We supply moving modules to a large maker of teaching robots, who reopens the price every year. Children aged eight and up snap modules together, teach a motion by bending the robot by hand, and watch it repeat. We need the kit's powered joint: a ball in two halves that turn against each other, with two coupling ports on each half and a light at every port.

It is a middle-priced product, used indoors in ordinary dust and never in water. Fastenings must not show, yet a repairer must be able to open it unharmed. We are a plastics moulder with an electronics assembly line. A mould may have at most two slides, and screws are driven by hand with straight drivers.

The coupling is fixed. Its face is 30 mm across on a 55 mm ball, and two faces meet 23.05 mm from the ball's centre, in either of two positions half a turn apart. Catch lips lie at 10.2 mm radius, undersides 23.3 mm from the centre; hook barbs reach 10.8 mm. Four collar lugs span 14.4 mm. Three contacts at 3.5 mm pitch lie at 45° to the hooks. The outer two bring the supply in either polarity, the middle one data, and every port passes them on.

| Need | Target or limit |
|---|---|
| Yearly volume | 100,000 |
| Ball | 55 mm, nothing proud of it |
| Mass | 75 g at most |
| Load | 275 g module on a 100 mm lever |
| Output | 0.27 N m at 216°/s |
| Supply; motor input | 7.4 V; 2.64 W |
| Turning | Endless, with power and data |
| Angle | Known all round at switch-on |
| Unpowered | Turns by hand |
| Port | Parts at 80 N pull, undamaged |
| Joining two ports | 50 N push at most |

The designer's answer:

**What the joint must carry**

The 275 g module on its lever asks for 0.275 × 9.81 × 0.1 = 0.27 N m, about the axis or as tilt across it. At 216°/s (36 rpm) that is 1.0 W out of 2.64 W in, so the whole drive may lose about 60%. The 80 N pull acts along a port. If the port leans 45°, the turning bearing sees 57 N along its axis and 57 N across it.

**1. Four ports on a 55 mm ball**

With its light ring, a port is 32.8 mm across and covers 36.6° to each side of its axis. A port on the pole would push a second one 73° away, and its edge would cross the seam. I lean both ports of each half 45° from the axis, which leaves 8.4° to the pole and to the seam. Half a turn then takes two limbs from a right angle to a straight line.

**2. A motor lying across the axis**

An upright gearmotor, 12 × 10 × 24 mm, could go down only to 19.9 mm below the centre before it meets the port boards. Its other end would stand 4 mm above the centre, before any shaft, where power must cross. So the motor lies across the axis, 6.7 mm below the centre.

A 9-tooth bevel pinion drives a 45-tooth ring of module 0.8. The motor's 75:1 spur gearbox gives 60 N mm at 180 rpm, so the joint gets 60 × 5 × 0.92 = 276 N mm at 36 rpm. The wipers' drag takes about 12 × 0.25 × 0.2 × 6.35 = 4 N mm of it. Nothing in this train locks itself, as a worm would, so a child can pose it. There is no brake; the position loop holds the pose. The driver limits the motor to 0.9 A, which gives about 0.6 N m at the joint.

**3. A thin turntable round the motor**

A plain sliding ring would bear on opposite edges with 270 / 40.5 = 6.7 N each. At a friction of 0.2 this costs 0.2 × 13.3 × 20.25 = 54 N mm, a fifth of the output. Rollers avoid that.

- Six 2 × 5 × 2.5 mm ball bearings on radial dowels run between an outer ring's track and an inner ring's flange, with 0.1 mm of axial play. With that play, two opposite ones may take the whole working tilt, at 270 / 40.5 = 6.7 N each.
- Three 3 × 6 × 2.5 mm bearings on upright posts run round the inner ring's sleeve with about 0.02 mm of play. They take side loads and tooth force.

The rotating ring is acetal, for its teeth and press fits. The fixed rings are PA6-GF30, for stiffness.

**4. Power across an endless joint**

A cable loop would end the turning, so six gilt tracks face twelve phosphor-bronze wipers, two on each track: two rails, two data lines and two light lines. The narrowest gap between tracks is 0.5 mm and a wiper's tip is 0.4 mm wide, so no tip bridges two tracks.

A potentiometer has a dead sector, and a motor counter loses its place when the power is off. A magnetic chip in the middle of the tracks reads a magnet 1 mm above it, all the way round. A Hall switch on the motor's tail gives speed.

Mating a port the other way round swaps the rails. They run unrectified to all four ports, and a diode bridge feeds only this module. Each port has a 2 A resettable fuse.

**5. Hooks that give way 0.6 mm**

The barb must retreat from 10.8 to 10.2 mm. As a tongue moulded with the port, 1.2 mm thick and rooted as deep as the board, it would be 4.9 mm long and strain 1.5 × 1.2 × 0.6 / 4.9² = 4.5%. That is too much for glass-filled nylon snapped daily. Each hook is therefore an acetal slider on a coil spring, which gives 4.7 N at rest and 9.5 N as the lip passes.

Four hooks hold a pair of ports. With the undersides of the barbs at 42° and a friction of 0.2 at barb and foot, they would part at 4 × 9.5 × 1.34 / (1 − 0.2 × 1.34) = 70 N. That is 10 N short, so the undersides lie at 45°, for 4 × 9.5 × 1.5 / (1 − 0.2 × 1.5) = 81 N. The hold still depends on friction: at 0.15 it is 4 × 9.5 × 1.35 / (1 − 0.15 × 1.35) = 64 N, and at 0.3, on dry barbs, 4 × 9.5 × 1.857 / (1 − 0.3 × 1.857) = 159 N. The joining push, over the barbs' tops, is about 40 N at a friction of 0.2, but 4 × 9.5 × 0.992 / (1 − 0.3 × 0.992) = 54 N at 0.3. The port body is PA6-GF30 because the pull runs through narrow spokes between its floor windows.

**6. Closing the ball without visible screws**

Each PC-ABS shell is clamped between its light rings and the feet of an inner frame. Port screws go in from inside. The last joint has no access for a driver, so the upper frame snaps onto the rotating ring with four catches. Each bends 0.5 mm over 9.65 mm at 1 mm thickness: 1.5 × 1 × 0.5 / 9.65² = 0.8% strain. Six tight keys pass the torque. A repairer pushes four 0.3 mm blades into the seam to free the catches.

**Making it at 100,000 a year**

- Shells: PC-ABS mouldings, with a slide for the overhanging half of each opening.
- Light rings: diffusing PC, with six light pipes moulded on.
- Port bodies: PA6-GF30, straight pull; windows let the core form the lips and lugs.
- Bracket, connecting ring and outer ring: PA6-GF30, straight pull. The inner ring needs one slide for the motor's screw holes.
- Rotating ring: acetal, moulded with its teeth; the axle holes are drilled afterwards so that all six lie at one height.
- Pinion: die-cast zinc with a broached bore.
- Wipers: stamped from strip, gold plated, and moulded six at a time into PBT-GF30 blocks.
- Hooks: acetal, straight pull, on springs coiled from steel wire.
- Circuit boards: FR4, etched and reflowed.
- Bought: gearmotor, nine bearings, dowels, magnets, sensor chips, spring pins, connectors and screws.

**Assembly and leads**

1. Build each port from behind: hooks, springs, light ring, then the board, which is heat staked.
2. Lay the bracket in the lower shell, add two ports and screw them from inside.
3. Plug four leads into the control board and screw it in.
4. Build the drive on the inner ring. Leave one roller out until the pinion is on; grease the teeth and tracks, then add the outer ring.
5. Plug the motor lead, lower the drive, and drive four screws through both rings into the bracket.
6. Plug and screw in the track board.
7. Build the upper half on the connecting ring, with the wiper board last.
8. Grease the contacts, snap the halves together and store the zero angle.

Seven short leads join the boards. None crosses the joint, so none twists.

**Check against the brief**

| Target | Verdict |
|---|---|
| 55 mm ball | Met, within the bearing's 0.1 mm of axial play; hook tops lie 26.8 mm from the centre |
| 75 g | Not shown; 65 g is declared, and the pieces, with boards populated, must be summed |
| 275 g at 100 mm; 0.27 N m at 216°/s | To be tested; 0.272 N m calculated, a 1% margin; the gears' losses must be measured |
| 7.4 V, 2.64 W | To be tested; the motor's rated point needs 6.2 V of the 6.6 V behind the bridge, which leaves 0.4 V for the driver and leads |
| Endless turning with power and data | Met in the layout; the contacts' life is to be tested |
| Angle at switch-on | Met, over 360° |
| Turns by hand | To be tested; nothing self-locks |
| 80 N parting, undamaged | To be tested; 81 N calculated at a friction of 0.2, a 1% margin, but 64 N at 0.15 and 159 N at 0.3; an estimated 56 MPa in the spokes at 80 N, and twice that at 159 N, near the strength of moist PA6-GF30; springs, barb angle and spokes must be reset to the measured friction |
| 50 N joining | Missed on dry barbs, at 54 N; their tops must lie at 26° to the port's axis, not 28°. Estimated 40 N at a friction of 0.2, to be tested |
| 100,000 a year, middle price | Volume suits the tooling; not costed |
| Fixed coupling | Met; face 30, plane 23.05, lips 10.2 and 23.3, barbs 10.8, lugs 14.4, contacts 3.5 mm at 45° |
| Two slides, straight drivers | Met; two for a shell, one for the inner ring; each screw has a straight way in |
| Hidden fastenings, opened unharmed | None shows; opening to be tested, as a blade 4.8 mm in strains a catch 1.5 × 1 × 0.55 / 7.6² = 1.4% |
| Indoor dust | To be tested; a lip backs the seam, except at the catches |

**Weak spots still open**

- A port's hold against tilt depends on friction. Tipped over its rim, it is held by hooks 25.2, 15, 15 and 4.8 mm away: an estimated 9.5 × 25.2 + 2 × 7.9 × 15 + 6.3 × 4.8 = 507 N mm without friction, 1.1 N m at a friction of 0.2 and 2.1 N m at 0.3. A blocked limb on slippery ports can come off at the joint's own 0.6 N m peak. The twist collar locks ports that must not part; the buyer must agree to it on driven limbs, or the 0.9 A limit must fall.
- Lost motion is an estimated 0.9° before the gearbox's own; the buyer must say how far a repeated pose may stray.
- Holding a heavy pose heats the motor: 0.43² × 4.6 Ω = 0.85 W at working current. A thermistor lets the firmware cut the current from 70 °C. The limb may then sag; its holding time must be worked out.
- The pinion is overhung on the gearbox's bush, whose wear needs a life test.

design.py (build123d, millimetres) builds the pieces and their assembly, and ends with product, the parts list, where each made piece names the folder of its shop programs. Its other words: bodies: what moves as one, the first standing still; joins: how the copies of a body hold; joints: a tree, each at 0 in the pose drawn; flexible: thin and springy; stops: copies that meet at the end of a range; couples: gears, screws, belts and cables; springs: their two ends; cables: drawn only; order: each copy with the way it comes from, and how far; show: about six seconds of the product at work; stands: false if it is held, hung or bolted down; mounted: what a wall, door or bench holds; set: formed after fitting; part_of: the larger machine; yearly: how many are made in a year; spec: the ratings, loads, sizes and flows of such a product; turn: leaves its place by turning; drives: what moves each axis; tools: tool points with their payload; unit: two parts of one bought reducer or screw. Part 1 of 2:

FILE: design.py
"""Spherical servo joint of a snap-together teaching robot: two half shells, four ports, one endless axis.

Half A, below, carries the gearmotor and the two fixed rings of the turntable bearing. Half B, above, sits on the rotating ring.
"""

import math

from build123d import *


LOW = (Align.CENTER, Align.CENTER, Align.MIN)
HIGH = (Align.CENTER, Align.CENTER, Align.MAX)
DRAFT = 1
SLIP, PORT_PLAY = 0.1, 0.125  # a side, where one moulding locates another: small seats, and the ports' rings
SNUG, TIGHT = 0.05, 0.04  # play a side in the seats that centre the rotary contact; oversize of what is pressed into or onto acetal
LEAD_IN = 0.3
WALL = 1.3  # of the inner mouldings
BOARD_T = 0.8

# Thread-forming screws
SMALL_SCREW, SMALL_PILOT, SMALL_CLEAR, SMALL_BOSS = 1.7, 1.35, 1.9, 3.6  # ports and boards
FRAME_SCREW, FRAME_PILOT, FRAME_CLEAR, FRAME_BOSS = 2, 1.6, 2.2, 4  # through both fixed rings
PORT_SCREW_L, BOARD_SCREW_L, FRAME_SCREW_L = 5, 4.5, 10

# Ball and shells. Shells, rings and frames are built about the ball's centre.
BALL_R = 27.5
SEAM, SEAM_BREAK = 0.4, 0.15
PORT_LEAN = 45
SHELL_WALL = 1.5
SHELL_PAD = 19.3  # flat behind each opening, from the centre

# Ports: the maker's genderless coupling. Heights run from the ball's centre along the port's axis;
# the catches lie on x, the hooks on y.
PORT_R = 15
MATE = math.sqrt(BALL_R**2 - PORT_R**2)  # the plane in which two ports meet
FLOOR = 21
CARRIER_R, CARRIER_TOP = 6, 23
LUG_R, LUG_W, LUG_T = 7.2, 3.8, 1
LUG_WINDOW_R, LUG_WINDOW_W = 7.6, 4.4
LIP_R, LIP_UNDER, LIP_NOSE = 10.2, 23.3, 24.3
CATCH_R, CATCH_CORNER = 11.15, 1.2
CATCH_FLANK = [(20.9, 42.5), (23, 42), (24.3, 40.6), (25.2, 38.4)]  # height, half angle at CATCH_R
POCKET_IN, POCKET_OUT, POCKET_W = 9.4, 11.5, 11.6
NOTCH_AT, NOTCH_R = 9.85, 2
HOOK_IN, HOOK_OUT, HOOK_W, HOOK_TOP, HOOK_CORNER = 8.8, 10, 10.2, 24.9, 1.2
BARB_R, BARB_TIP, BARB_ROOT = 10.8, 23.3, 22.5  # the barb's underside lies at 45 degrees
RIB_AT, RIB_R, RIB_TOP = 9.8, 1.85, 21.9
SLOT_R, SLOT_W, SLIT_FROM = 11.8, 12, 5.5
CATCH_BLEND, EDGE_BLEND, SLOT_CORNER = 0.3, 0.2, 0.3
PIN_ROW, PIN_PITCH, PIN_TIP = -45, 3.5, 23.9
BARREL_D, PLUNGER_D = 1.85, 1.2
PIN_FOOT_D, PIN_FOOT_T = 2.2, 0.4
PORT_WALL = 1.2
FLOOR_UNDER = FLOOR - PORT_WALL
RIM_UNDER, SPIGOT_R = 21.4, 13.7  # the step that traps the light ring
PORT_SCREW_AT, PORT_BOSS_END, PORT_PILOT, PORT_PILOT_END = 11.8, 15.9, 1.45, 20.3  # two bosses in line with the pins
PORT_BOARD_TOP, PORT_BOARD_R, PORT_BOARD_W = 18.4, 14.7, 22.4
PORT_BOARD_UNDER = PORT_BOARD_TOP - BOARD_T
SHOULDER_AT, SHOULDER_T, SHOULDER_L = 12.5, 1, 2.8  # on the catch's side of each boss; on the hook's side the board lies on a post
STAKE_AT, STAKE_POST, STAKE_D, STAKE_HOLE = 8.5, 1.7, 1.2, 1.3  # two studs in line with the catches hold the board
STAKE_HEAD, STAKE_HEAD_H = 2.3, 0.5  # as they are staked hot

# Each hook slides outward on a spring, its foot between the port's floor and its board. A neighbour's lip pushes it 0.6 in.
# Two ports go together with 40 N. At a friction of 0.2 they part at a pull of 81 N or a tilt of 1.1 N m, less where the barbs are slippery, more where they are dry.
# So a limb that is forced comes off; the kit's twist collar locks the ports that must not
HOOK_TRAVEL, HOOK_PLAY = 0.7, 0.15
FOOT_UNDER, FOOT_TOP = PORT_BOARD_TOP + 0.05, FLOOR_UNDER - HOOK_PLAY
TAIL_FROM, TAIL_W, HEEL_T, HEEL_W = 5.6, LUG_WINDOW_W - 2 * HOOK_PLAY, 0.9, 6.2  # the heel takes the spring and stops the hook
NECK_W, TOE_FROM, TOE_END, TOE_W = 3, 10.95, 13.2, 5  # the toe takes the pull
SPRING_D, SPRING_WIRE, SPRING_COILS, SPRING_FREE = 2.4, 0.4, 4, 4.3  # 4.7 N at rest, 9.5 N as the lip passes
SPRING_X, SPRING_SEAT, SPRING_Z, CARRIER_END = 0.7, 1.9, 19.7, 18.9  # in channels under the pin carrier
SPRING_L, SPRING_RAMP = TAIL_FROM - SPRING_SEAT, 0.4
CORE_AT, CORE_L, CORE_W = (3.8, 1), 3.6, 1.7  # keeps the pin carrier's walls even

# Light ring
RING_IN, RING_OUT = PORT_R + PORT_PLAY, 16.4
RING_SEAT, RING_SKIRT_R, RING_SKIRT_END = 20.4, 14.8, 19.4  # the skirt spreads the light round the ring
RING_BORE = SPIGOT_R + PORT_PLAY
LEDS = [(r, angle + turn) for turn in (0, 180) for r, angle in ((13.1, -21), (13.1, 35), (9.9, 90))]  # radius, angle from the pins' row
PIPE_W, PIPE_T, PIPE_MIRROR = 2, 1, 0.7  # a light pipe over each LED: its slanted end mirrors the light into the skirt
PIPE_UNDER, PIPE_KNEE, PIPE_TOP = 18.95, 11.2, 20.7

# Bevel stage, 5:1; module and pitch radii at the teeth's large end
MODULE, PINION_TEETH, RING_TEETH, PRESSURE_ANGLE = 0.8, 9, 45, 25
SHIFT, BACKLASH, ROOT_R = 0.2, 0.08, 0.25  # the pinion is shifted out and the ring in
PINION_R, GEAR_R = MODULE * PINION_TEETH / 2, MODULE * RING_TEETH / 2
PINION_FIT = 0.03  # its D bore is broached that much over the shaft: the flat drives it, retaining compound holds it on

# Gearmotor of the N20 size, along x; its shaft is 3 mm with a 2.5 mm flat
GEARBOX_RATIO = 75
MOTOR_Z, MOTOR_FRONT = -6.7, 12
MOTOR_W, MOTOR_H, MOTOR_L, GEARBOX_L = 12, 10, 24, 9
MOTOR_BOSS_D, MOTOR_BOSS_L, TAIL_BOSS_L = 4, 0.7, 0.5
SHAFT_D, SHAFT_FLAT, FLAT_FROM, ROTOR_D = 3, 2.5, 2.45, 1
MOUNT_PITCH, MOUNT_D, MOUNT_THREAD, MOUNT_DEPTH, MOUNT_CLEAR = 9, 1.6, 0.35, 2.3, 1.7  # two M1.6 screws hold its face to the inner ring
MOUNT_SCREW_L, MOUNT_HEAD_D, MOUNT_HEAD_H = 3, 2.8, 0.8  # JCIS 10-70 low pan heads, which clear the pinion
MOTOR_PLAY = 0.03  # a side, at its boss and in the cradles
TAG_AT, TAG_HOLE = 4.3, 1.2  # the motor's two solder tags
MAGNET_D, MAGNET_L, MAGNET_GAP = 4, 1.5, 0.8
MOTOR_TAIL, PINION_FROM = MOTOR_FRONT - MOTOR_L, MOTOR_FRONT + FLAT_FROM  # the pinion stops at the end of the flat
MOTOR_TOP, GUARD_FLOOR = MOTOR_Z + MOTOR_H / 2, MOTOR_Z - MOTOR_H / 2 - SLIP

# Turntable bearing: six MR52 rollers on radial dowels, in the seam's plane, take thrust and tilt.
# Three MR63 guide rollers on upright posts run round the sleeve and take the tooth force and all side loads.
ROLLERS, ROLLER_D, ROLLER_W, ROLLER_AT = 6, 5, 2.5, 20.25
AXLE_D, AXLE_L, AXLE_HOLE, AXLE_MOUTH = 2, 6, 1.95, 2.4
AXLE_FROM = ROLLER_AT + ROLLER_W / 2 - AXLE_L  # each dowel ends flush with its roller
POCKET_FLOOR, AXLE_STOP = 18.7, 21.9  # a rib of the connecting ring keeps each dowel in
GUIDE_ANGLES, GUIDE_D, GUIDE_BORE, GUIDE_W = (90, 210, 330), 6, 3, 2.5
GUIDE_UNDER, GUIDE_SHOULDER, GUIDE_MOUTH = -0.55, 3.8, 5.4  # the shoulder bears on the inner race only
AXIAL_PLAY, GUIDE_PLAY, BORE_CLEAR = 0.1, 0.02, 0.2  # the rotating ring's bore meets the sleeve only in a fall
TRACK_IN, TRACK_OUT = 18.9, 21.5
TRACK_TOP = -ROLLER_D / 2
FLANGE_UNDER = ROLLER_D / 2 + AXIAL_PLAY
FLANGE_TOP = FLANGE_UNDER + WALL
SLEEVE_R = 14.4
GUIDE_AT = SLEEVE_R + GUIDE_PLAY + GUIDE_D / 2
DISH_TOP, DISH_R, BOSS_SOCKET = -4.7, 17.5, 0.5  # the outer ring's floor under the teeth
DISH_UNDER = DISH_TOP - WALL
GUARD_IN, GUARD_WALL, GUARD_NOSE, TAIL_WINDOW = 6.1, 1.2, 18.7, -16.5
CRADLES = (-9.5, 1.5)  # they steady the motor's can
SEAT_FROM, SEAT_WALL, SEAT_R, MOUNT_END = -11, 1.7, SLEEVE_R - 0.1, MOTOR_Z - 2.4  # the motor's seat on the inner ring
FRAME_SCREWS = [(sx * 5.8, sy * 9.6) for sx in (1, -1) for sy in (1, -1)]
PEGS, PEG_D = [(6.5, 14.4), (-6.5, -14.4)], 1.8  # clock the outer ring on the bracket
LEAD_SLOT_AT, LEAD_SLOT_W, LEAD_SLOT_L = 10.4, 7, 4.4  # a 5-way plug, 6.6 wide, passes nose first on its way to the track board
CAGE_H, CAGE_R, CAGE_FLOOR, CAGE_POCKET, RIM_R = 4, 21.6, -0.8, 5.8, 24.8  # the rotating ring's body

# Four catches hang from hoods on the connecting ring, through slots in the rotating ring's rim, and hook under a bar there with square barbs.
# They bend 0.5 over 9.6, a strain of 0.8%; half B goes on with 40 N, and they hold 200 N.
# Their backs lie bare behind the seam: 0.3 mm blades, pushed 4.8 into it, press them free with 10 N each, and half B lifts off.
SNAP_ANGLES = (30, 150, 210, 330)
SNAP_OUT, SNAP_T, SNAP_W, SNAP_SLIT, SNAP_ROOT = 23.25, 1, 7, 1.1, 7.6
SNAP_GRIP, SNAP_PLAY, SNAP_NOSE = 0.5, 0.05, 1.3
BAR_IN, BAR_TOP = SNAP_OUT + SNAP_PLAY, -0.3
BARB_TOP = -CAGE_H / 2 - SNAP_PLAY

# Bracket and connecting ring: each has four ears for its ports' screws and four feet that bear on its shell
EAR_FROM, EAR_UNDER, EAR_W = 8.7, PORT_BOSS_END - WALL, 5.8
CHEEK_IN, CHEEK_OUT, CHEEK_Y, FOOT_W = 15.05, 16.55, 17.9, 5
HOOP_IN, HOOP_OUT, HOOP_LOW, HOOP_HIGH = 23.3, 24.5, 2.2, 4.8
DUST_LIP_R = 25.4  # closes the seam from behind
SPINE_W, RAIL_RIB_AT, RAIL_TIP, CHANNEL_GUSSET = 13, 13.7, 16.5, 1.6
CHANNEL_W, CHANNEL_FLOOR, KEEL, SHELF_FROM = 15.2, -14.8, -18.4, 10.2  # the bracket's room for guard and board

# Rotary contact. Every gap between its rings is wider than a wiper's tip, so no tip can bridge two.
# A tip may run 0.65 off before it meets the next ring, 0.85 on the rails; guide rollers, seats and pegs allow 0.25.
CONTACT_RINGS = {"LIGHT4": (3.2, 0.7), "DATA4": (4.4, 0.7), "LIGHT3": (5.6, 0.7), "DATA3": (6.8, 0.7),
                 "RAIL_A": (8.3, 0.9), "RAIL_B": (9.8, 0.9)}  # radius, width
CONTACT_NETS, TRACK_RADII = list(CONTACT_RINGS), [r for r, _ in CONTACT_RINGS.values()]
CONTACT_GAP = 3.5
TRACK_BOARD_R, TRACK_SCREW_AT = 14.7, 12.4
WIPER_BOARD_R, WIPER_BOARD_W, WIPER_SCREW_AT = 14, 25.6, 8.6
TRACK_BOARD_TOP = FLANGE_TOP + BOARD_T
WIPER_BOARD_UNDER = TRACK_BOARD_TOP + CONTACT_GAP
WIPER_T, WIPER_W, WIPER_TIP_W, WIPER_FOOT, WIPER_TAIL = 0.15, 0.8, 0.4, 2.2, 0.7  # each presses with 0.25 N
WIPER_ANGLE, WIPER_ROOT_R, WIPER_TIP_R = 30, 0.3, 0.5
LEG_W, LEG_L, LEG_R, LEG_SHOULDER, LEG_HOLE = 0.4, 1.6, 0.3, 0.5, 0.65  # a wiper's leg through its board
BLOCK_SIDE, BLOCK_END = 1.8, 0.8  # a block is moulded over the feet of six wipers and keeps their pitch and heading
BLOCK_PEGS, BLOCK_PEG_D, BLOCK_PEG_HOLE = (1.7, 11.1), 1, 1.05  # two pegs place it on the board
WIPER_LIFT = (BLOCK_SIDE - WIPER_T) / 2

# Angle sensor: a chip in the middle of the rings reads a magnet in the spindle's end, all the way round and without touching it
SENSOR_SIDE, SENSOR_H, SENSOR_GAP = 3, 0.8, 1  # QFN-16
ANGLE_MAGNET_D, ANGLE_MAGNET_L, SPINDLE_D = 4, 2, 5.8
SPINDLE_END = TRACK_BOARD_TOP + SENSOR_H + SENSOR_GAP

# Control board and Hall board
CONTROL_L, CONTROL_W, CONTROL_UNDER = 29.2, 14.4, -15.8
CONTROL_SCREWS = [(12.4, 4.8), (-12.4, -4.8)]
RELIEF_HEADING, RELIEF_AT, RELIEF_H = 132, 1.2, 2  # a flat beside each screw's point lets a port board's rim pass its boss
HALL_W, HALL_UP, HALL_DOWN, HALL_HOLE, HALL_CORNER = 11.8, 4.6, 5.8, 1.6, 3  # its upper corners clear the ring's teeth
HALL_LEAD_AT = (-3.9, -3.3)

# Sockets: Molex Pico-EZmate, 1.2 mm pitch. Each is (ways, x, y, turn) on its board; unturned, its wires leave toward -y.
SOCKET_PITCH, SOCKET_BACK, SOCKET_MOUTH, SOCKET_H, WIRE_D = 1.2, 2, 2.5, 1.55, 0.7
PORT_SOCKET = (4, 4.5, 0, -90)  # underneath
CONTROL_SOCKETS = {"front port": (4, 4.5, -3.8, 0), "rear port": (4, -4.5, 3.8, 180), "contact": (4, -3.2, -3.8, 0),
                   "sensor": (5, 3.8, 3.8, 180), "motor": (6, -11.2, 2, -90)}
TRACK_SOCKETS = {"contact": (4, 0, -7.9, 0), "sensor": (5, 0, 7.9, 180)}  # underneath
WIPER_SOCKETS = {"front port": (4, -3.6, -6, 0), "rear port": (4, 3.6, 6, 180)}


def ball_at(r):
    """Height of the ball's face at r from a port's axis."""
    return math.sqrt(BALL_R**2 - r**2)


def polar(r, angle):
    return r * math.cos(math.radians(angle)), r * math.sin(math.radians(angle))


def lean(height, angle=DRAFT):
    """What a drafted wall gains over its height."""
    return height * math.tan(math.radians(angle))


def port_planes(up=1):
    """The two ports of the upper half, or of the lower (up = -1): z along the port's axis, x along its row of pins."""
    return [Plane(Rot(0, 90 - 90 * up, 0) * Rot(0, 0, turn) * Rot(PORT_LEAN, 0, 0)) for turn in (0, 180)]


def slant(height, across):
    """(y, z) of a point at that height along an upper port's axis and that far across it, toward the pole."""
    sin, cos = math.sin(math.radians(PORT_LEAN)), math.cos(math.radians(PORT_LEAN))
    return height * sin - across * cos, height * cos + across * sin


def both_sides(points):
    """A closed outline from its right half."""
    return [*points, *[(-y, z) for y, z in reversed(points)]]


def flipped(points):
    return [(y, -z) for y, z in points]


EAR_TOE, EAR_HEEL = slant(EAR_UNDER, -EAR_W / 2), slant(EAR_UNDER, EAR_W / 2)
EAR_BROW, EAR_CROWN = slant(PORT_BOARD_UNDER, -EAR_W / 2), slant(PORT_BOARD_UNDER, EAR_W / 2)
EAR_FACE = sum(EAR_BROW)  # y + z on the face that carries a port board
SPINE_UNDER = EAR_HEEL[1]
ROOF_EAVE = [(CHEEK_Y, HOOP_HIGH), (CHEEK_Y - 0.1, EAR_FACE - CHEEK_Y + 0.1)]
ROOF_ROOM = both_sides([*ROOF_EAVE, EAR_BROW, EAR_TOE, EAR_HEEL])


# ---------------------------------------------------------------- skin

def make_shell():
    with BuildPart() as room:
        Sphere(BALL_R - SHELL_WALL)
        for plane in port_planes():
            split(bisect_by=plane.offset(SHELL_PAD), keep=Keep.BOTTOM)
    with BuildPart() as shell:
        Sphere(BALL_R)
        split(bisect_by=Plane.XY.offset(SEAM / 2))
        chamfer(shell.faces().sort_by(Axis.Z)[0].edges(), SEAM_BREAK)
        add(room.part, mode=Mode.SUBTRACT)
        for plane in port_planes():
            with Locations(plane.location):
                add(port_opening(), mode=Mode.SUBTRACT)
    return shell.part


def port_opening(top=BALL_R):
    """The stepped seat of a light ring, with its lead-in."""
    bore = RING_SKIRT_R + PORT_PLAY
    with BuildPart() as opening:
        with BuildSketch(Plane.XZ):
            Polygon((0, SHELL_PAD), (bore, SHELL_PAD), (bore, RING_SEAT - LEAD_IN), (bore + LEAD_IN, RING_SEAT),
                    (RING_OUT + PORT_PLAY, RING_SEAT), (RING_OUT + PORT_PLAY, top), (0, top), align=None)
        revolve(axis=Axis.Z)
    return opening.part


def light_pipe(led_r, play=0):
    """Along x, from over an LED into the ring's skirt; with play, its pocket in the port body."""
    start, back, top = led_r - PIPE_MIRROR - play, PIPE_UNDER + PIPE_T + play / 2, PIPE_TOP + play / 2
    knee = [(PIPE_KNEE, back)] if led_r < PIPE_KNEE else []
    with BuildPart() as pipe:
        with BuildSketch(Plane.XZ):
            Polygon((start, PIPE_UNDER), (max(led_r + PIPE_MIRROR, PIPE_KNEE), PIPE_UNDER), (RING_BORE + LEAD_IN, RING_SKIRT_END), (RING_BORE + LEAD_IN, top),
                    (RING_BORE - SLIP, top), *knee, (led_r - play, back), (start, back - PIPE_MIRROR), align=None)
        extrude(amount=PIPE_W / 2 + play, both=True)
    return pipe.part


def make_light_ring():
    pipes = [Rot(0, 0, angle) * light_pipe(r) for r, angle in LEDS]
    with BuildPart() as ring:
        with BuildSketch(Plane.XZ):
            with BuildLine():
                Polyline((RING_IN, ball_at(RING_IN)), (RING_IN, RIM_UNDER), (RING_BORE + LEAD_IN, RIM_UNDER),
                         (RING_BORE + lean(RIM_UNDER - RING_SKIRT_END), RIM_UNDER - LEAD_IN), (RING_BORE, RING_SKIRT_END), (RING_SKIRT_R, RING_SKIRT_END),
                         (RING_SKIRT_R, RING_SEAT), (RING_OUT, RING_SEAT), (RING_OUT, ball_at(RING_OUT)))
                RadiusArc((RING_OUT, ball_at(RING_OUT)), (RING_IN, ball_at(RING_IN)), -BALL_R)
            make_face()
        revolve(axis=Axis.Z)
        add(pipes)
    return ring.part


def port_catch():
    """One raised quadrant. It carries the ball's face on, and its flanks round off toward the lip."""
    with BuildPart() as flanks:
        for height, angle in CATCH_FLANK:
            tip, knee = Vector(polar(PORT_R, 45)), Vector(polar(CATCH_R, angle))
            inner, outer = knee + (knee - tip) * 0.6, tip + (tip - knee) * 0.3
            with BuildSketch(Plane.XY.offset(height)) as plan:
                half = [(inner.X, inner.Y), (outer.X, outer.Y), (PORT_R + 2, outer.Y)]
                Polygon(*flipped(half), *reversed(half), align=None)
                with Locations(Rot(0, 0, 180)):
                    Circle(LIP_R + lean(height - LIP_UNDER), mode=Mode.SUBTRACT)
                fillet(plan.vertices().group_by(Axis.X)[0], CATCH_CORNER)
        loft()
    with BuildPart() as catch:
        with BuildSketch(Plane.XZ.rotated((0, 0, -60))):
            with BuildLine():
                nose = 2 * Vector(LIP_R, LIP_NOSE) - Vector(CATCH_R, ball_at(CATCH_R))
                Polyline((CATCH_R, ball_at(CATCH_R)), nose, (nose.X, FLOOR), (SPIGOT_R, FLOOR), (SPIGOT_R, RIM_UNDER), (PORT_R, RIM_UNDER), (PORT_R, MATE))
                RadiusArc((PORT_R, MATE), (CATCH_R, ball_at(CATCH_R)), -BALL_R)
            make_face()
        revolve(axis=Axis.Z, revolution_arc=120)
        add(flanks.part, mode=Mode.INTERSECT)
        fillet(catch.faces().filter_by(GeomType.SPHERE)[0].edges().filter_by_position(Axis.Z, MATE + 0.1, BALL_R), CATCH_BLEND)
    return catch.part


def hook_front():
    """A hook seen from outside, before its corners are rounded."""
    return both_sides([(HOOK_W / 2 + lean(FLOOR - h), h) for h in (FOOT_UNDER, HOOK_TOP + 0.1)])


def make_hook():
    """A hook with its barb, the rib that keys into the neighbour's notch, and the foot on which it slides."""
    rib_in, rib_out = (HOOK_IN + HOOK_OUT) / 2, RIB_AT + RIB_R + 0.1
    with BuildPart() as rib:
        with BuildSketch(Plane.XZ):
            Polygon((rib_in, FOOT_UNDER), (rib_out, FOOT_UNDER), (rib_out, RIB_TOP), (BARB_R - 0.3, BARB_TIP + 0.5), (rib_in, BARB_TIP + 0.5), align=None)
        revolve(axis=Axis.Z, revolution_arc=180)
        with Locations((0, RIB_AT, FOOT_UNDER)):
            Cone(RIB_R + lean(FLOOR - FOOT_UNDER), RIB_R - lean(HOOK_TOP - FLOOR), HOOK_TOP - FOOT_UNDER, align=LOW, rotation=(0, 0, -90), mode=Mode.INTERSECT)
    with BuildPart() as hook:
        with BuildSketch(Plane.XZ) as section:
            Polygon((HOOK_IN - lean(FLOOR - FOOT_UNDER), FOOT_UNDER), (HOOK_OUT - lean(BARB_ROOT - FOOT_UNDER), FOOT_UNDER), (HOOK_OUT, BARB_ROOT),
                    (BARB_R + 0.1, BARB_TIP + 0.1), (HOOK_OUT + 0.1, HOOK_TOP), (HOOK_IN + lean(HOOK_TOP - FLOOR), HOOK_TOP), align=None)
            fillet(section.vertices().group_by(Axis.Y)[-1], 0.25)
        revolve(axis=Axis.Z, revolution_arc=180)
        with BuildSketch(Plane.XZ) as front:
            Polygon(*hook_front(), align=None)
            fillet(front.vertices().group_by(Axis.Y)[-1], HOOK_CORNER)
        extrude(amount=-PORT_R, mode=Mode.INTERSECT)
        fillet([edge for edge in hook.edges() if abs((edge @ 0).Z - (edge @ 1).Z) > 0.01], EDGE_BLEND)
        # the barb's crest has the lip's radius, so that all of it clears the lip at the same stroke
        with Locations((0, BARB_R - LIP_R)):
            Cylinder(LIP_R, BALL_R, align=LOW, mode=Mode.INTERSECT)
        add(rib.part)
        with BuildSketch(Plane.XY.offset(FOOT_UNDER)) as foot:
            Polygon(*both_sides([(HEEL_W / 2, TAIL_FROM), (HEEL_W / 2, TAIL_FROM + HEEL_T), (TAIL_W / 2, TAIL_FROM + HEEL_T), (TAIL_W / 2, rib_in - 0.3),
                                 (NECK_W / 2, rib_in - 0.3), (NECK_W / 2, TOE_FROM), (TOE_W / 2, TOE_FROM), (TOE_W / 2, TOE_END)]), align=None)
            chamfer(foot.vertices().group_by(Axis.Y)[-1], LEAD_IN)
        extrude(amount=FOOT_TOP - FOOT_UNDER)
        with Locations((0, TAIL_FROM + HEEL_T / 2, FOOT_TOP)):
            Box(TAIL_W, HEEL_T, FLOOR - HOOK_PLAY - FOOT_TOP, align=LOW)
    return hook.part


def make_hook_spring():
    with BuildPart() as spring:
        Cylinder(SPRING_D / 2, SPRING_L, align=LOW)
        Hole(SPRING_D / 2 - SPRING_WIRE)
    return spring.part


def hook_ways():
    """The room under the carrier for one hook's spring and heel. A ramp at the seat squeezes the spring as it is pushed in."""
    inner_stop = TAIL_FROM - HOOK_TRAVEL
    with BuildPart() as ways:
        for x, width, y_from, y_to, top in ((SPRING_X, SPRING_D + 2 * SLIP, SPRING_SEAT, inner_stop, FLOOR), (0, LUG_WINDOW_W, inner_stop, HOOK_IN, FLOOR),
                                            (0, HEEL_W + 2 * HOOK_PLAY, inner_stop, TAIL_FROM + HEEL_T, FLOOR_UNDER),
                                            (0, HEEL_W + 2 * HOOK_PLAY, SPRING_SEAT, inner_stop, CARRIER_END)):
            with Locations((x, (y_from + y_to) / 2, PORT_BOARD_TOP)):
                Box(width, y_to - y_from, top - PORT_BOARD_TOP, align=LOW)
        with BuildSketch(Plane.YZ.offset(SPRING_X)):
            Polygon((SPRING_SEAT - SPRING_RAMP, CARRIER_END), (SPRING_SEAT, CARRIER_END), (SPRING_SEAT, CARRIER_END + SPRING_RAMP), align=None)
        extrude(amount=SPRING_D / 2 + SLIP, both=True)
    return ways.part


def stake(staked):
    """A post under the port's floor and its stud, with the head formed or, as moulded, with that head's volume as more length."""
    with BuildPart() as head:
        Cylinder(STAKE_HEAD / 2, STAKE_HEAD_H, align=HIGH)
        fillet(head.edges().group_by(Axis.Z)[0], STAKE_HEAD_H - SLIP)
    proud = 0 if staked else head.part.volume / (math.pi * STAKE_D**2 / 4)
    with BuildPart() as post:
        with Locations((0, 0, PORT_BOARD_TOP)):
            Cylinder(STAKE_POST / 2, FLOOR_UNDER - PORT_BOARD_TOP, align=LOW)
            Cylinder(STAKE_D / 2, BOARD_T + proud, align=HIGH)
        if staked:
            with Locations((0, 0, PORT_BOARD_UNDER)):
                add(head.part)
        else:
            chamfer(post.edges().group_by(Axis.Z)[0], 0.2)
    return post.part


def carrier_head():
    """The top of the pin carrier with its four lugs."""
    with BuildPart() as head:
        with BuildSketch(Plane.XY.offset(CARRIER_TOP)) as plan:
            with PolarLocations(0, 2, 0, 180):
                Rectangle(2 * PORT_R, LUG_W)
            Circle(LUG_R, mode=Mode.INTERSECT)
            Circle(CARRIER_R)
            fillet([v for v in plan.vertices() if math.hypot(v.X, v.Y) > CARRIER_R + 0.1 and min(abs(v.X), abs(v.Y)) > 1], 0.4)
        extrude(amount=-LUG_T)
        fillet(head.edges().group_by(Axis.Z)[-1], 0.15)
    return head.part


def make_port_body(staked=True):
    dish_r = math.sqrt(BALL_R**2 - (2 * MATE - FLOOR) ** 2)
    carrier_in, carrier_under = CARRIER_R - PORT_WALL, CARRIER_TOP - PORT_WALL
    ledge_r = HOOK_IN - HOOK_TRAVEL - SLIP
    catch, ways, head, stud = port_catch(), hook_ways(), carrier_head(), stake(staked)
    pockets = [Rot(0, 0, angle + PIN_ROW) * light_pipe(r, SLIP) for r, angle in LEDS]
    with BuildPart() as port:
        # the dish is the ball's mirror image: the neighbour's catches nest in it
        with BuildSketch(Plane.XZ):
            with BuildLine():
                Polyline((dish_r, FLOOR), (CARRIER_R, FLOOR), (CARRIER_R, CARRIER_TOP - LUG_T), (0, CARRIER_TOP - LUG_T), (0, CARRIER_END), (carrier_in, CARRIER_END),
                         (carrier_in, PORT_BOARD_TOP), (CARRIER_R - lean(FLOOR_UNDER - PORT_BOARD_TOP), PORT_BOARD_TOP), (CARRIER_R, FLOOR_UNDER),
                         (SPIGOT_R, FLOOR_UNDER), (SPIGOT_R, RIM_UNDER), (PORT_R, RIM_UNDER), (PORT_R, MATE))
                RadiusArc((PORT_R, MATE), (dish_r, FLOOR), BALL_R)
            make_face()
        revolve(axis=Axis.Z)
        with PolarLocations(0, 2):
            add(catch)

        # pockets under the lips, and a notch in each lip
        with BuildSketch(Plane.XY.offset(FLOOR_UNDER)):
            Circle(POCKET_OUT)
            Circle(POCKET_IN, mode=Mode.SUBTRACT)
            Rectangle(2 * PORT_R, POCKET_W, mode=Mode.INTERSECT)
        extrude(amount=LIP_UNDER - FLOOR_UNDER, taper=DRAFT, mode=Mode.SUBTRACT)
        with BuildSketch(Plane.XY.offset(BALL_R)):
            with PolarLocations(NOTCH_AT, 2):
                Circle(NOTCH_R + lean(BALL_R - LIP_UNDER))
            Circle(POCKET_IN, mode=Mode.SUBTRACT)
        extrude(amount=FLOOR_UNDER - BALL_R, taper=DRAFT, mode=Mode.SUBTRACT)
        fillet(port.edges(Select.NEW).filter_by_position(Axis.Z, LIP_NOSE + 0.1, BALL_R), EDGE_BLEND)

        # a window for each hook, with two posts under the floor that guide its tail and stop its heel, and two that guide its toe
        with BuildSketch(Plane.XY.offset(FLOOR_UNDER)) as windows:
            Circle(SLOT_R)
            Rectangle(SLOT_W, 2 * PORT_R, mode=Mode.INTERSECT)
            Rectangle(2 * PORT_R, 2 * SLIT_FROM, mode=Mode.SUBTRACT)
            with PolarLocations(RIB_AT + 0.3, 2, 90):
                Circle(RIB_R + 0.25)
            with BuildSketch(mode=Mode.SUBTRACT):
                Circle(ledge_r)
                Rectangle(HOOK_W, 2 * PORT_R, mode=Mode.INTERSECT)
            fillet([corner for corner in windows.vertices() if abs(corner.X) > SLOT_W / 2 - 0.01], SLOT_CORNER)
        extrude(amount=MATE - FLOOR_UNDER, taper=-DRAFT, mode=Mode.SUBTRACT)
        with BuildSketch(Plane.XY.offset(FLOOR_UNDER)):
            Circle(ledge_r)
            Rectangle(HEEL_W + 2 * HOOK_PLAY + 2, 2 * PORT_R, mode=Mode.INTERSECT)
            Circle(CARRIER_R - 0.5, mode=Mode.SUBTRACT)
            with BuildSketch():
                Circle(SPIGOT_R - 0.2)
                Circle(SLOT_R, mode=Mode.SUBTRACT)
                Rectangle(TOE_W + 2 * HOOK_PLAY + 2, 2 * PORT_R, mode=Mode.INTERSECT)
                Rectangle(TOE_W + 2 * HOOK_PLAY, 2 * PORT_R, mode=Mode.SUBTRACT)
        extrude(amount=PORT_BOARD_TOP - FLOOR_UNDER, taper=DRAFT)

        # the carrier is cored beside the pins, and has a channel for each spring
        with BuildSketch(Plane.XY.offset(CARRIER_END)):
            with PolarLocations(0, 2):
                with Locations(CORE_AT):
                    SlotOverall(CORE_L, CORE_W, rotation=90)
        extrude(amount=carrier_under - CARRIER_END, taper=DRAFT, mode=Mode.SUBTRACT)
        with PolarLocations(0, 2):
            add(ways, mode=Mode.SUBTRACT)

        # four lugs on the pin carrier, each over a window
        with BuildSketch(Plane.XY.offset(FLOOR_UNDER)):
            with PolarLocations(0, 2, 0, 180):
                Rectangle(2 * PORT_R, LUG_WINDOW_W)
            Circle(LUG_WINDOW_R, mode=Mode.INTERSECT)
            Circle(CARRIER_R, mode=Mode.SUBTRACT)
        extrude(amount=PORT_WALL, mode=Mode.SUBTRACT)
        add(head)

        # pin guides, screw bosses and the shoulders that the board lies on
        with BuildSketch(Plane.XY.offset(CARRIER_TOP)):
            with Locations(*[polar(k * PIN_PITCH, PIN_ROW) for k in (-1, 0, 1)]):
                Circle(BARREL_D / 2 + SLIP)
        extrude(amount=CARRIER_END - CARRIER_TOP, taper=-DRAFT * 0.6, mode=Mode.SUBTRACT)
        with BuildSketch(Plane.XY.offset(FLOOR_UNDER)):
            with PolarLocations(PORT_SCREW_AT, 2, PIN_ROW):
                Circle(SMALL_BOSS / 2)
        extrude(amount=PORT_BOSS_END - FLOOR_UNDER, taper=DRAFT * 0.6)
        chamfer(port.edges().group_by(Axis.Z)[0], 0.2)
        with BuildSketch(Plane.XY.offset(FLOOR_UNDER)):
            with PolarLocations(SHOULDER_AT, 2, PIN_ROW):
                Rectangle(SHOULDER_T, SHOULDER_L, align=(Align.CENTER, Align.MIN))
        extrude(amount=PORT_BOARD_TOP - FLOOR_UNDER)
        with BuildSketch(Plane.XY.offset(PORT_BOSS_END)):
            with PolarLocations(PORT_SCREW_AT, 2, PIN_ROW):
                Circle(PORT_PILOT / 2)
        extrude(amount=PORT_PILOT_END - PORT_BOSS_END, taper=DRAFT * 0.6, mode=Mode.SUBTRACT)

        # pockets for the light pipes, and the two studs that make port, hooks, springs, ring and board one unit
        add(pockets, mode=Mode.SUBTRACT)
        with PolarLocations(STAKE_AT, 2):
            add(stud)
    return port.part


# ---------------------------------------------------------------- frames

def shell_feet(up):
    """Four feet on the cheeks: they press on the flats behind the shell's openings."""
    rise, sole = SHELL_PAD - PORT_BOARD_UNDER, SHELL_PAD + 0.04
    corners = [slant(PORT_BOARD_UNDER - 0.3, -FOOT_W / 2 - rise - 0.5), slant(sole, -FOOT_W / 2), slant(sole, FOOT_W / 2 - LEAD_IN),
               slant(sole - LEAD_IN, FOOT_W / 2), slant(PORT_BOARD_UNDER - 0.3, FOOT_W / 2)]
    foot = [(y, up * z) for y, z in corners]
    with BuildPart() as feet:
        for side in (1, -1):
            add(drafted_slices([(side * y, z) for y, z in foot], CHEEK_IN + 0.15, CHEEK_OUT - 0.1, up * HOOP_HIGH, up * (SHELL_PAD - HOOP_HIGH)))
    return feet.part


def ear_hole():
    """A saddle for a port's boss, open toward the pole, and a square hole for its screw: both leave a mould that opens along the joint's axis."""
    width = SMALL_BOSS + 2 * SLIP
    with BuildPart() as hole:
        with BuildSketch(Plane.XY.offset(PORT_BOSS_END)):
            Circle(width / 2)
            Rectangle(width, EAR_W, align=(Align.CENTER, Align.MIN))
        extrude(amount=SHELL_PAD - PORT_BOSS_END, taper=-DRAFT)
        with Locations((0, 0, EAR_UNDER)):
            Box(SMALL_CLEAR, SMALL_CLEAR, WALL, align=LOW)
    return hole.part


def ear_places(up):
    return [plane.location * Pos(side * PORT_SCREW_AT, 0, 0) for plane in port_planes(up) for side in (1, -1)]


def drafted_slices(outline, x_from, x_to, base, height):
    """An outline in y and z, between x_from and x_to on each side of the middle; the cut faces lean in from base over height."""
    gain = lean(abs(height), DRAFT * 0.6)
    with BuildPart() as slices:
        with BuildSketch(Plane.XZ):
            Polygon((x_from, base), (x_to, base), (x_to - gain, base + height), (x_from + gain, base + height), align=None)
            mirror(about=Plane.YZ)
        extrude(amount=BALL_R, both=True)
        with BuildSketch(Plane.YZ):
            Polygon(*outline, align=None)
        extrude(amount=BALL_R, both=True, mode=Mode.INTERSECT)
    return slices.part


def bracket_room():
    """The hollow over the bracket's ears."""
    groove = slant(PORT_BOARD_UNDER - WALL, -EAR_W / 2)
    half = [(sum(groove) + DISH_UNDER, -DISH_UNDER), groove, EAR_TOE, EAR_HEEL]
    return drafted_slices(both_sides(flipped(half)), EAR_FROM, CHEEK_IN, DISH_UNDER, KEEL - DISH_UNDER)


def boss_relief():
    """A drafted flat on the +x side of a boss whose end is at z = 0; it runs out at 45 degrees."""
    flat, depth = RELIEF_AT + lean(RELIEF_H), SMALL_BOSS / 2 - RELIEF_AT
    with BuildPart() as relief:
        with BuildSketch(Plane.XZ):
            Polygon((RELIEF_AT, 0), (flat + depth, 0), (flat + depth, RELIEF_H), (flat, RELIEF_H - depth), align=None)
        extrude(amount=SMALL_BOSS / 2, both=True)
    return relief.part


def make_bracket():
    rail_end, boss_end = EAR_FROM - WALL, MOTOR_TOP + WALL - FRAME_SCREW_L
    shoulder = [(CHEEK_Y, -DISH_UNDER), (CHEEK_Y, EAR_FACE - CHEEK_Y)]
    cheeks = drafted_slices(both_sides(flipped([*shoulder, (EAR_FACE + KEEL, -KEEL)])), CHEEK_IN + 0.1, CHEEK_OUT, DISH_UNDER, KEEL - DISH_UNDER)
    ears = drafted_slices(both_sides(flipped([*shoulder, EAR_CROWN, (CHANNEL_W / 2, EAR_HEEL[1] - EAR_HEEL[0] + CHANNEL_W / 2)])),
                          rail_end, CHEEK_OUT, DISH_UNDER, KEEL - DISH_UNDER)
    room, feet, hole, relief = bracket_room(), shell_feet(-1), ear_hole(), boss_relief()
    with BuildPart() as corners:
        with BuildSketch(Plane.YZ):
            with Locations((CHANNEL_W / 2, CHANNEL_FLOOR), (-CHANNEL_W / 2, CHANNEL_FLOOR)):
                RegularPolygon(CHANNEL_GUSSET, 4)
        extrude(amount=BALL_R, both=True)
    with BuildPart() as bracket:
        add([cheeks, ears])
        add(room, mode=Mode.SUBTRACT)

        # a shelf and a boss at each end for the control board
        with Locations((0, 0, CONTROL_UNDER)):
            with GridLocations(SHELF_FROM + CHEEK_IN + 0.4, 0, 2, 1):
                Box(CHEEK_IN + 0.4 - SHELF_FROM, CONTROL_W - 1, WALL, align=HIGH)
        with BuildSketch(Plane.XY.offset(CONTROL_UNDER)):
            with Locations(*CONTROL_SCREWS):
                Circle(SMALL_BOSS / 2)
        extrude(amount=BOARD_T - BOARD_SCREW_L, taper=DRAFT)
        with PolarLocations(0, 2):
            with Locations(Pos(*CONTROL_SCREWS[0], CONTROL_UNDER + BOARD_T - BOARD_SCREW_L) * Rot(0, 0, RELIEF_HEADING)):
                add(relief, mode=Mode.SUBTRACT)

        # two ribbed rails under the outer ring, with the bosses of the frame screws, which are webbed to the ears
        with Locations((0, 0, DISH_UNDER)):
            Box(2 * rail_end + 0.4, 2 * RAIL_TIP, WALL, align=HIGH)
        with BuildSketch(Plane.XY.offset(DISH_UNDER)):
            with Locations(*FRAME_SCREWS):
                Circle(FRAME_BOSS / 2 + 0.1)
        extrude(amount=boss_end - DISH_UNDER, taper=DRAFT)
        with BuildSketch(Plane.XY.offset(DISH_UNDER)):
            with Locations(*[(math.copysign(rail_end, x), y) for x, y in FRAME_SCREWS]):
                Rectangle(2 * WALL - 0.2, FRAME_BOSS - 0.3)
        extrude(amount=boss_end + 0.2 - DISH_UNDER, taper=DRAFT)
        with Locations((0, 0, DISH_UNDER)):
            with GridLocations(0, 2 * RAIL_RIB_AT, 1, 2):
                Box(2 * rail_end + 0.4, WALL, 2 * WALL, align=HIGH)
        with BuildSketch(Plane.YZ):
            Polygon(*both_sides([(CHANNEL_W / 2, CHANNEL_FLOOR), (CHANNEL_W / 2 + lean(DISH_UNDER - CHANNEL_FLOOR), DISH_UNDER)]), align=None)
        extrude(amount=BALL_R, both=True, mode=Mode.SUBTRACT)
        add(cheeks & corners.part)
        with BuildSketch(Plane.XY.offset(DISH_UNDER)):
            RectangleRounded(LEAD_SLOT_W, 2 * LEAD_SLOT_AT + LEAD_SLOT_L, 1)
        extrude(amount=-WALL, mode=Mode.SUBTRACT)
        with Locations(*[(x, y, DISH_UNDER) for x, y in PEGS]):
            Cylinder(PEG_D / 2, WALL - 0.1, align=LOW)
        chamfer(bracket.edges().group_by(Axis.Z)[-1], LEAD_IN)

        add(feet)
        with Locations(*ear_places(-1)):
            add(hole, mode=Mode.SUBTRACT)
        with Locations(*[(x, y, DISH_UNDER) for x, y in FRAME_SCREWS]):
            Cone(FRAME_PILOT / 2 - 0.03, FRAME_PILOT / 2 + 0.02, DISH_UNDER - boss_end, align=HIGH, mode=Mode.SUBTRACT)
            Cone(FRAME_PILOT / 2, FRAME_CLEAR / 2, LEAD_IN, align=HIGH, mode=Mode.SUBTRACT)
        with BuildSketch(Plane.XY.offset(CONTROL_UNDER)):
            with Locations(*CONTROL_SCREWS):
                Circle(SMALL_PILOT / 2)
        extrude(amount=-BOARD_SCREW_L, mode=Mode.SUBTRACT)
    return bracket.part


def roof_room():
    """The hollow under the connecting ring's ears and spine."""
    with BuildPart() as room:
        with BuildSketch(Plane.XZ):
            Polygon(*both_sides([(CHEEK_IN, HOOP_HIGH), (CHEEK_IN - lean(SPINE_UNDER - HOOP_HIGH), SPINE_UNDER)]), align=None)
        extrude(amount=BALL_R, both=True)
        with BuildSketch(Plane.YZ):
            Polygon(*ROOF_ROOM, align=None)
        extrude(amount=BALL_R, both=True, mode=Mode.INTERSECT)
    return room.part


def snap_front():
    """A catch seen from outside."""
    return both_sides([(SNAP_W / 2 + lean(z - BARB_TOP, DRAFT * 0.6), z) for z in (BARB_TOP - SNAP_NOSE, SNAP_ROOT + WALL)])


def snap_catch():
    """Along x. It leans in a little toward its root, for draft."""
    gain, top, barb = lean(SNAP_ROOT - BARB_TOP, DRAFT * 0.6), SNAP_ROOT + WALL, BAR_IN + SNAP_GRIP
    with BuildPart() as catch:
        with BuildSketch(Plane.XZ):
            back = SNAP_OUT - SNAP_T
            Polygon((back, BARB_TOP - SNAP_NOSE), (SNAP_OUT - SLIP, BARB_TOP - SNAP_NOSE), (barb, BARB_TOP - 0.2), (barb, BARB_TOP), (SNAP_OUT, BARB_TOP),
                    (SNAP_OUT - gain, top), (back - gain - 0.4, top), (back - gain - 0.4, SNAP_ROOT), (back - gain, SNAP_ROOT - 0.6), align=None)
        extrude(amount=SNAP_W, both=True)
        with BuildSketch(Plane.YZ):
            Polygon(*snap_front(), align=None)
        extrude(amount=BALL_R, mode=Mode.INTERSECT)
    return catch.part


def snap_bays(width, reach, x_from, z_from, z_to):
    """A drafted block about each catch, from the cheek out to reach."""
    with BuildPart() as bays:
        with BuildSketch(Plane.XY.offset(z_from)):
            with Locations(*[Rot(0, 0, angle) for angle in SNAP_ANGLES]):
                Rectangle(reach, width, align=(Align.MIN, Align.CENTER))
            Rectangle(2 * x_from, 2 * BALL_R, mode=Mode.SUBTRACT)
        extrude(amount=z_to - z_from, taper=DRAFT * 0.6)
    return bays.part


def snap_rooms():
    return snap_bays(SNAP_W + 2 * SNAP_SLIT + 0.3, BALL_R, CHEEK_OUT, CAGE_FLOOR, SNAP_ROOT)

def make_connecting_ring():
    spine_top, deck_top, board_top = SPINE_UNDER + WALL, HOOP_HIGH + WALL, WIPER_BOARD_UNDER + BOARD_T
    outline = both_sides([*ROOF_EAVE, EAR_CROWN, (EAR_CROWN[0] - EAR_CROWN[1] + spine_top, spine_top)])
    roofs, room = drafted_slices(outline, EAR_FROM, CHEEK_OUT, HOOP_HIGH, EAR_CROWN[1] - HOOP_HIGH), roof_room()
    feet, hole, catch, bays = shell_feet(1), ear_hole(), snap_catch(), snap_rooms()
    hoods = snap_bays(SNAP_W + 2 * (SNAP_SLIT + WALL), SNAP_OUT - 0.2, CHEEK_IN + 0.5, HOOP_HIGH, SNAP_ROOT + WALL)
    gain, lip_top = lean(HOOP_HIGH - CAGE_FLOOR, DRAFT * 0.6), CAGE_FLOOR + WALL
    # the keys wedge into the rotating ring's pockets: they centre half B and pass the torque without play
    with BuildPart() as keys:
        with BuildSketch(Plane.XY.offset(CAGE_FLOOR)):
            with PolarLocations(HOOP_OUT, ROLLERS):
                Rectangle(4, CAGE_POCKET + TIGHT)
            Circle(RIM_R, mode=Mode.INTERSECT)
            Circle(HOOP_IN + gain + LEAD_IN, mode=Mode.SUBTRACT)
        extrude(amount=-CAGE_H / 2 - CAGE_FLOOR, taper=DRAFT)
        chamfer(keys.edges().group_by(Axis.Z)[0].filter_by(GeomType.LINE), LEAD_IN)
    with BuildPart() as ring:
        # the hoop, lower where the ports come near, with its dust lip, six keys and the six ribs behind the rollers' dowels
        with BuildSketch(Plane.XZ):
            Polygon((HOOP_IN + gain + LEAD_IN, CAGE_FLOOR), (DUST_LIP_R, CAGE_FLOOR), (DUST_LIP_R - 2 * lean(WALL), lip_top), (HOOP_OUT, lip_top),
                    (HOOP_OUT - gain, HOOP_HIGH), (HOOP_IN, HOOP_HIGH), (HOOP_IN + gain, CAGE_FLOOR + LEAD_IN), align=None)
        revolve(axis=Axis.Z)
        with BuildSketch(Plane.XY.offset(HOOP_HIGH)):
            with PolarLocations(AXLE_STOP - gain, ROLLERS):
                Rectangle(HOOP_IN + 0.6 - AXLE_STOP, WALL, align=(Align.MIN, Align.CENTER))
        extrude(amount=CAGE_FLOOR - HOOP_HIGH, taper=DRAFT * 0.6)
        with BuildSketch(Plane.XZ):
            Polygon(*both_sides([(CHEEK_IN - lean(HOOP_HIGH - HOOP_LOW), HOOP_LOW), (CHEEK_IN, HOOP_HIGH)]), align=None)
        extrude(amount=BALL_R, both=True, mode=Mode.SUBTRACT)
        add(keys.part)

        # two decks
        with BuildSketch(Plane.XY.offset(HOOP_HIGH)):
            Circle(HOOP_OUT - gain)
            Rectangle(2 * CHEEK_IN, 2 * BALL_R, mode=Mode.SUBTRACT)
        extrude(amount=WALL)

        add(roofs)
        with Locations((0, 0, SPINE_UNDER)):
            Box(2 * CHEEK_IN, SPINE_W, WALL, align=LOW)
        add(room, mode=Mode.SUBTRACT)
        with BuildSketch(Plane.XY.offset(deck_top)):
            Rectangle(2 * HOOP_IN, WALL - 0.1)
        gussets = extrude(amount=spine_top - deck_top, taper=DRAFT, mode=Mode.PRIVATE)
        with BuildSketch(Plane.XZ):
            Polygon((CHEEK_OUT - 0.5, deck_top), (HOOP_IN - 0.5, deck_top), (CHEEK_OUT - 0.5, spine_top - 0.5), align=None)
            mirror(about=Plane.YZ)
        add(gussets & extrude(amount=WALL, both=True, mode=Mode.PRIVATE))
        add(feet)
        with Locations(*ear_places(1)):
            add(hole, mode=Mode.SUBTRACT)

        # each catch hangs from a hood, in a gap of the hoop
        add(hoods)
        add(bays, mode=Mode.SUBTRACT)
        with Locations(*[Rot(0, 0, angle) for angle in SNAP_ANGLES]):
            add(catch)

        # bosses for the wiper board
        with BuildSketch(Plane.XY.offset(SPINE_UNDER)):
            with PolarLocations(WIPER_SCREW_AT, 2):
                Circle(SMALL_BOSS / 2 + 0.1)
        extrude(amount=board_top - SPINE_UNDER, taper=DRAFT)
        with BuildSketch(Plane.XY.offset(board_top)):
            with PolarLocations(WIPER_SCREW_AT, 2):
                Circle(SMALL_PILOT / 2)
        extrude(amount=spine_top - board_top, taper=DRAFT * 0.6, mode=Mode.SUBTRACT)

        # the spindle centres the wiper board and carries the angle sensor's magnet in its end; it is cored from above
        tip, seat = SPINDLE_D / 2 - lean(board_top - SPINDLE_END, DRAFT * 0.6), ANGLE_MAGNET_D / 2 + 0.025
        seat_top = SPINDLE_END + ANGLE_MAGNET_L
        with BuildSketch(Plane.XZ):
            Polygon((0, seat_top), (seat, seat_top), (seat, SPINDLE_END + 0.2), (seat + 0.2, SPINDLE_END), (tip - LEAD_IN, SPINDLE_END), (tip, SPINDLE_END + LEAD_IN),
                    (SPINDLE_D / 2 + lean(SPINE_UNDER - board_top, DRAFT * 0.6), SPINE_UNDER), (0, SPINE_UNDER), align=None)
        revolve(axis=Axis.Z)
        with BuildSketch(Plane.XY.offset(spine_top)):
            Circle(SPINDLE_D / 2 - WALL)
        extrude(amount=seat_top + WALL - spine_top, taper=DRAFT, mode=Mode.SUBTRACT)
    return ring.part


# ---------------------------------------------------------------- bearing and gears

def guard_block(half_width, nose_r, tail, under, top):
    """The guard, or the well in it: drafted, square at the tail and round at the nose."""
    gain = lean(top - under)
    with BuildPart() as block:
        with BuildSketch(Plane.XY.offset(top)):
            with Locations(Rot(0, 0, 90)):
                Circle(nose_r + gain)
            with Locations((tail - gain, 0)):
                Rectangle(2 * BALL_R, 2 * (half_width + gain), align=(Align.MIN, Align.CENTER), mode=Mode.INTERSECT)
        extrude(amount=under - top, taper=DRAFT)
    return block.part


def make_outer_ring():
    plateau, track_under, slope = DISH_TOP + BOSS_SOCKET, TRACK_TOP - WALL, TRACK_IN - DISH_R
    guard = guard_block(GUARD_IN + GUARD_WALL, GUARD_NOSE + GUARD_WALL, MOTOR_TAIL, GUARD_FLOOR - GUARD_WALL, track_under)
    well = guard_block(GUARD_IN, GUARD_NOSE, TAIL_WINDOW, GUARD_FLOOR, TRACK_TOP)
    with BuildPart() as can:
        with BuildSketch(Plane.YZ):
            with Locations((0, MOTOR_Z)):
                Circle(MOTOR_W / 2 + MOTOR_PLAY)
        extrude(amount=BALL_R, both=True)
    with BuildPart() as cradles:
        with BuildSketch(Plane.XY.offset(GUARD_FLOOR)):
            with Locations(*[(x, 0) for x in CRADLES]):
                Rectangle(GUARD_WALL, 2 * GUARD_IN + 1)
        extrude(amount=MOTOR_Z - 1 - GUARD_FLOOR, taper=DRAFT * 0.6)
        add(can.part, mode=Mode.SUBTRACT)
    with BuildPart() as ring:
        with BuildSketch(Plane.XZ):
            Polygon((0, DISH_UNDER), (DISH_R + 0.4, DISH_UNDER), (DISH_R + 0.4 + track_under - DISH_UNDER, track_under), (TRACK_OUT, track_under),
                    (TRACK_OUT, TRACK_TOP), (TRACK_IN, TRACK_TOP), (TRACK_IN, DISH_TOP + slope), (DISH_R, DISH_TOP), (SLEEVE_R - 0.1, DISH_TOP),
                    (SLEEVE_R - 0.4, plateau), (0, plateau), align=None)
        revolve(axis=Axis.Z)
        # the guard's walls end within the dish's slope, clear of the ring's teeth
        with Locations((0, 0, DISH_UNDER)):
            inside = Cone(DISH_R, DISH_R - DISH_UNDER, -DISH_UNDER, align=LOW, mode=Mode.PRIVATE)
        add(guard - inside)
        add(well, mode=Mode.SUBTRACT)
        add(cradles.part)
        with Locations(*[(x, y, plateau) for x, y in FRAME_SCREWS]):
            CounterBoreHole(FRAME_CLEAR / 2, FRAME_BOSS / 2 + SLIP, BOSS_SOCKET, plateau - DISH_UNDER)
        with BuildSketch(Plane.XY.offset(DISH_UNDER)):
            with GridLocations(0, 2 * LEAD_SLOT_AT, 1, 2):
                RectangleRounded(LEAD_SLOT_W, LEAD_SLOT_L, 1)
            with Locations(*PEGS):
                Circle(PEG_D / 2 + SLIP)
        extrude(amount=plateau - DISH_UNDER, mode=Mode.SUBTRACT)
    return ring.part


def motor_seat():
    """Two walls beside the motor, and the end wall that its gearbox is screwed to. All of it passes the rotating ring's bore."""
    with BuildPart() as seat:
        with BuildSketch(Plane.XY.offset(MOTOR_TOP)):
            with Locations((SEAT_FROM, 0)):
                Rectangle(MOTOR_FRONT + WALL - SEAT_FROM, 2 * (GUARD_IN + SEAT_WALL), align=(Align.MIN, Align.CENTER))
                Rectangle(MOTOR_FRONT - SEAT_FROM, 2 * GUARD_IN, align=(Align.MIN, Align.CENTER), mode=Mode.SUBTRACT)
        extrude(amount=DISH_TOP + BOSS_SOCKET + SLIP - MOTOR_TOP)
        with Locations((MOTOR_FRONT, 0, MOTOR_TOP)):
            Box(WALL, MOTOR_W, MOTOR_TOP - MOUNT_END, align=(Align.MIN, Align.CENTER, Align.MAX))
        with Locations((0, 0, MOTOR_TOP)):
            Cone(SEAT_R - lean(MOTOR_TOP - MOUNT_END, DRAFT * 0.6), SEAT_R, MOTOR_TOP - MOUNT_END, align=HIGH, mode=Mode.INTERSECT)
        # the motor's boss rises into an open slot
        with BuildSketch(Plane.YZ):
            with Locations((0, MOTOR_Z)):
                Circle(MOTOR_BOSS_D / 2 + MOTOR_PLAY)
                Polygon(*both_sides([(MOTOR_BOSS_D / 2 + 0.5, -MOTOR_BOSS_D), (MOTOR_BOSS_D / 2 + MOTOR_PLAY, 0)]), align=None)
                with PolarLocations(MOUNT_PITCH / 2, 2):
                    Circle(MOUNT_CLEAR / 2)
        extrude(amount=BALL_R, mode=Mode.SUBTRACT)
    return seat.part


def make_inner_ring():
    floor_top, bore, rim, seat = MOTOR_TOP + WALL, SLEEVE_R - GUARD_WALL, TRACK_BOARD_R + SNUG, motor_seat()
    with BuildPart() as ring:
        with BuildSketch(Plane.XZ) as section:
            Polygon((0, MOTOR_TOP), (SEAT_R, MOTOR_TOP), (SLEEVE_R - 0.03, MOTOR_TOP + 2 * LEAD_IN), (SLEEVE_R + 0.005, FLANGE_UNDER),
                    (TRACK_OUT, FLANGE_UNDER), (TRACK_OUT, FLANGE_TOP), (rim + 1.2, FLANGE_TOP), (rim + 1.1, FLANGE_TOP + 0.5), (rim + 0.2, FLANGE_TOP + 0.5),
                    (rim, FLANGE_TOP + 0.3), (rim, FLANGE_TOP), (bore + lean(FLANGE_TOP - floor_top), FLANGE_TOP), (bore, floor_top), (0, floor_top), align=None)
            fillet(section.vertices().sort_by_distance((SLEEVE_R, FLANGE_UNDER))[0], 0.4)
        revolve(axis=Axis.Z)

        # four legs stand in the outer ring's sockets
        with Locations(*[(x, y, MOTOR_TOP) for x, y in FRAME_SCREWS]):
            Cylinder(FRAME_BOSS / 2, MOTOR_TOP - DISH_TOP, align=HIGH)
        chamfer(ring.edges().group_by(Axis.Z)[0], 0.2)
        add(seat)

        # bosses for the track board
        with BuildSketch(Plane.XY.offset(floor_top)):
            with PolarLocations(TRACK_SCREW_AT, 2):
                Circle(SMALL_BOSS / 2 + 0.1)
        extrude(amount=FLANGE_TOP - floor_top, taper=DRAFT)
        with BuildSketch(Plane.XY.offset(floor_top)):
            with PolarLocations(TRACK_SCREW_AT, 2):
                Circle(SMALL_PILOT / 2)
        extrude(amount=FLANGE_TOP - floor_top, mode=Mode.SUBTRACT)

        with BuildSketch(Plane.XY.offset(floor_top)):
            with Locations(*FRAME_SCREWS):
                Circle(FRAME_CLEAR / 2)
        extrude(amount=DISH_TOP - floor_top, mode=Mode.SUBTRACT)
        with BuildSketch(Plane.XY.offset(floor_top)):
            with GridLocations(0, 2 * LEAD_SLOT_AT, 1, 2):
                RectangleRounded(LEAD_SLOT_W, LEAD_SLOT_L, 1)
        extrude(amount=-WALL, mode=Mode.SUBTRACT)
    return ring.part


def toward_apex(points, x):
    """A section of a bevel tooth at the large end, carried to x along the cone's rays."""
    return [(y * x / GEAR_R, z * x / GEAR_R) for y, z in points]
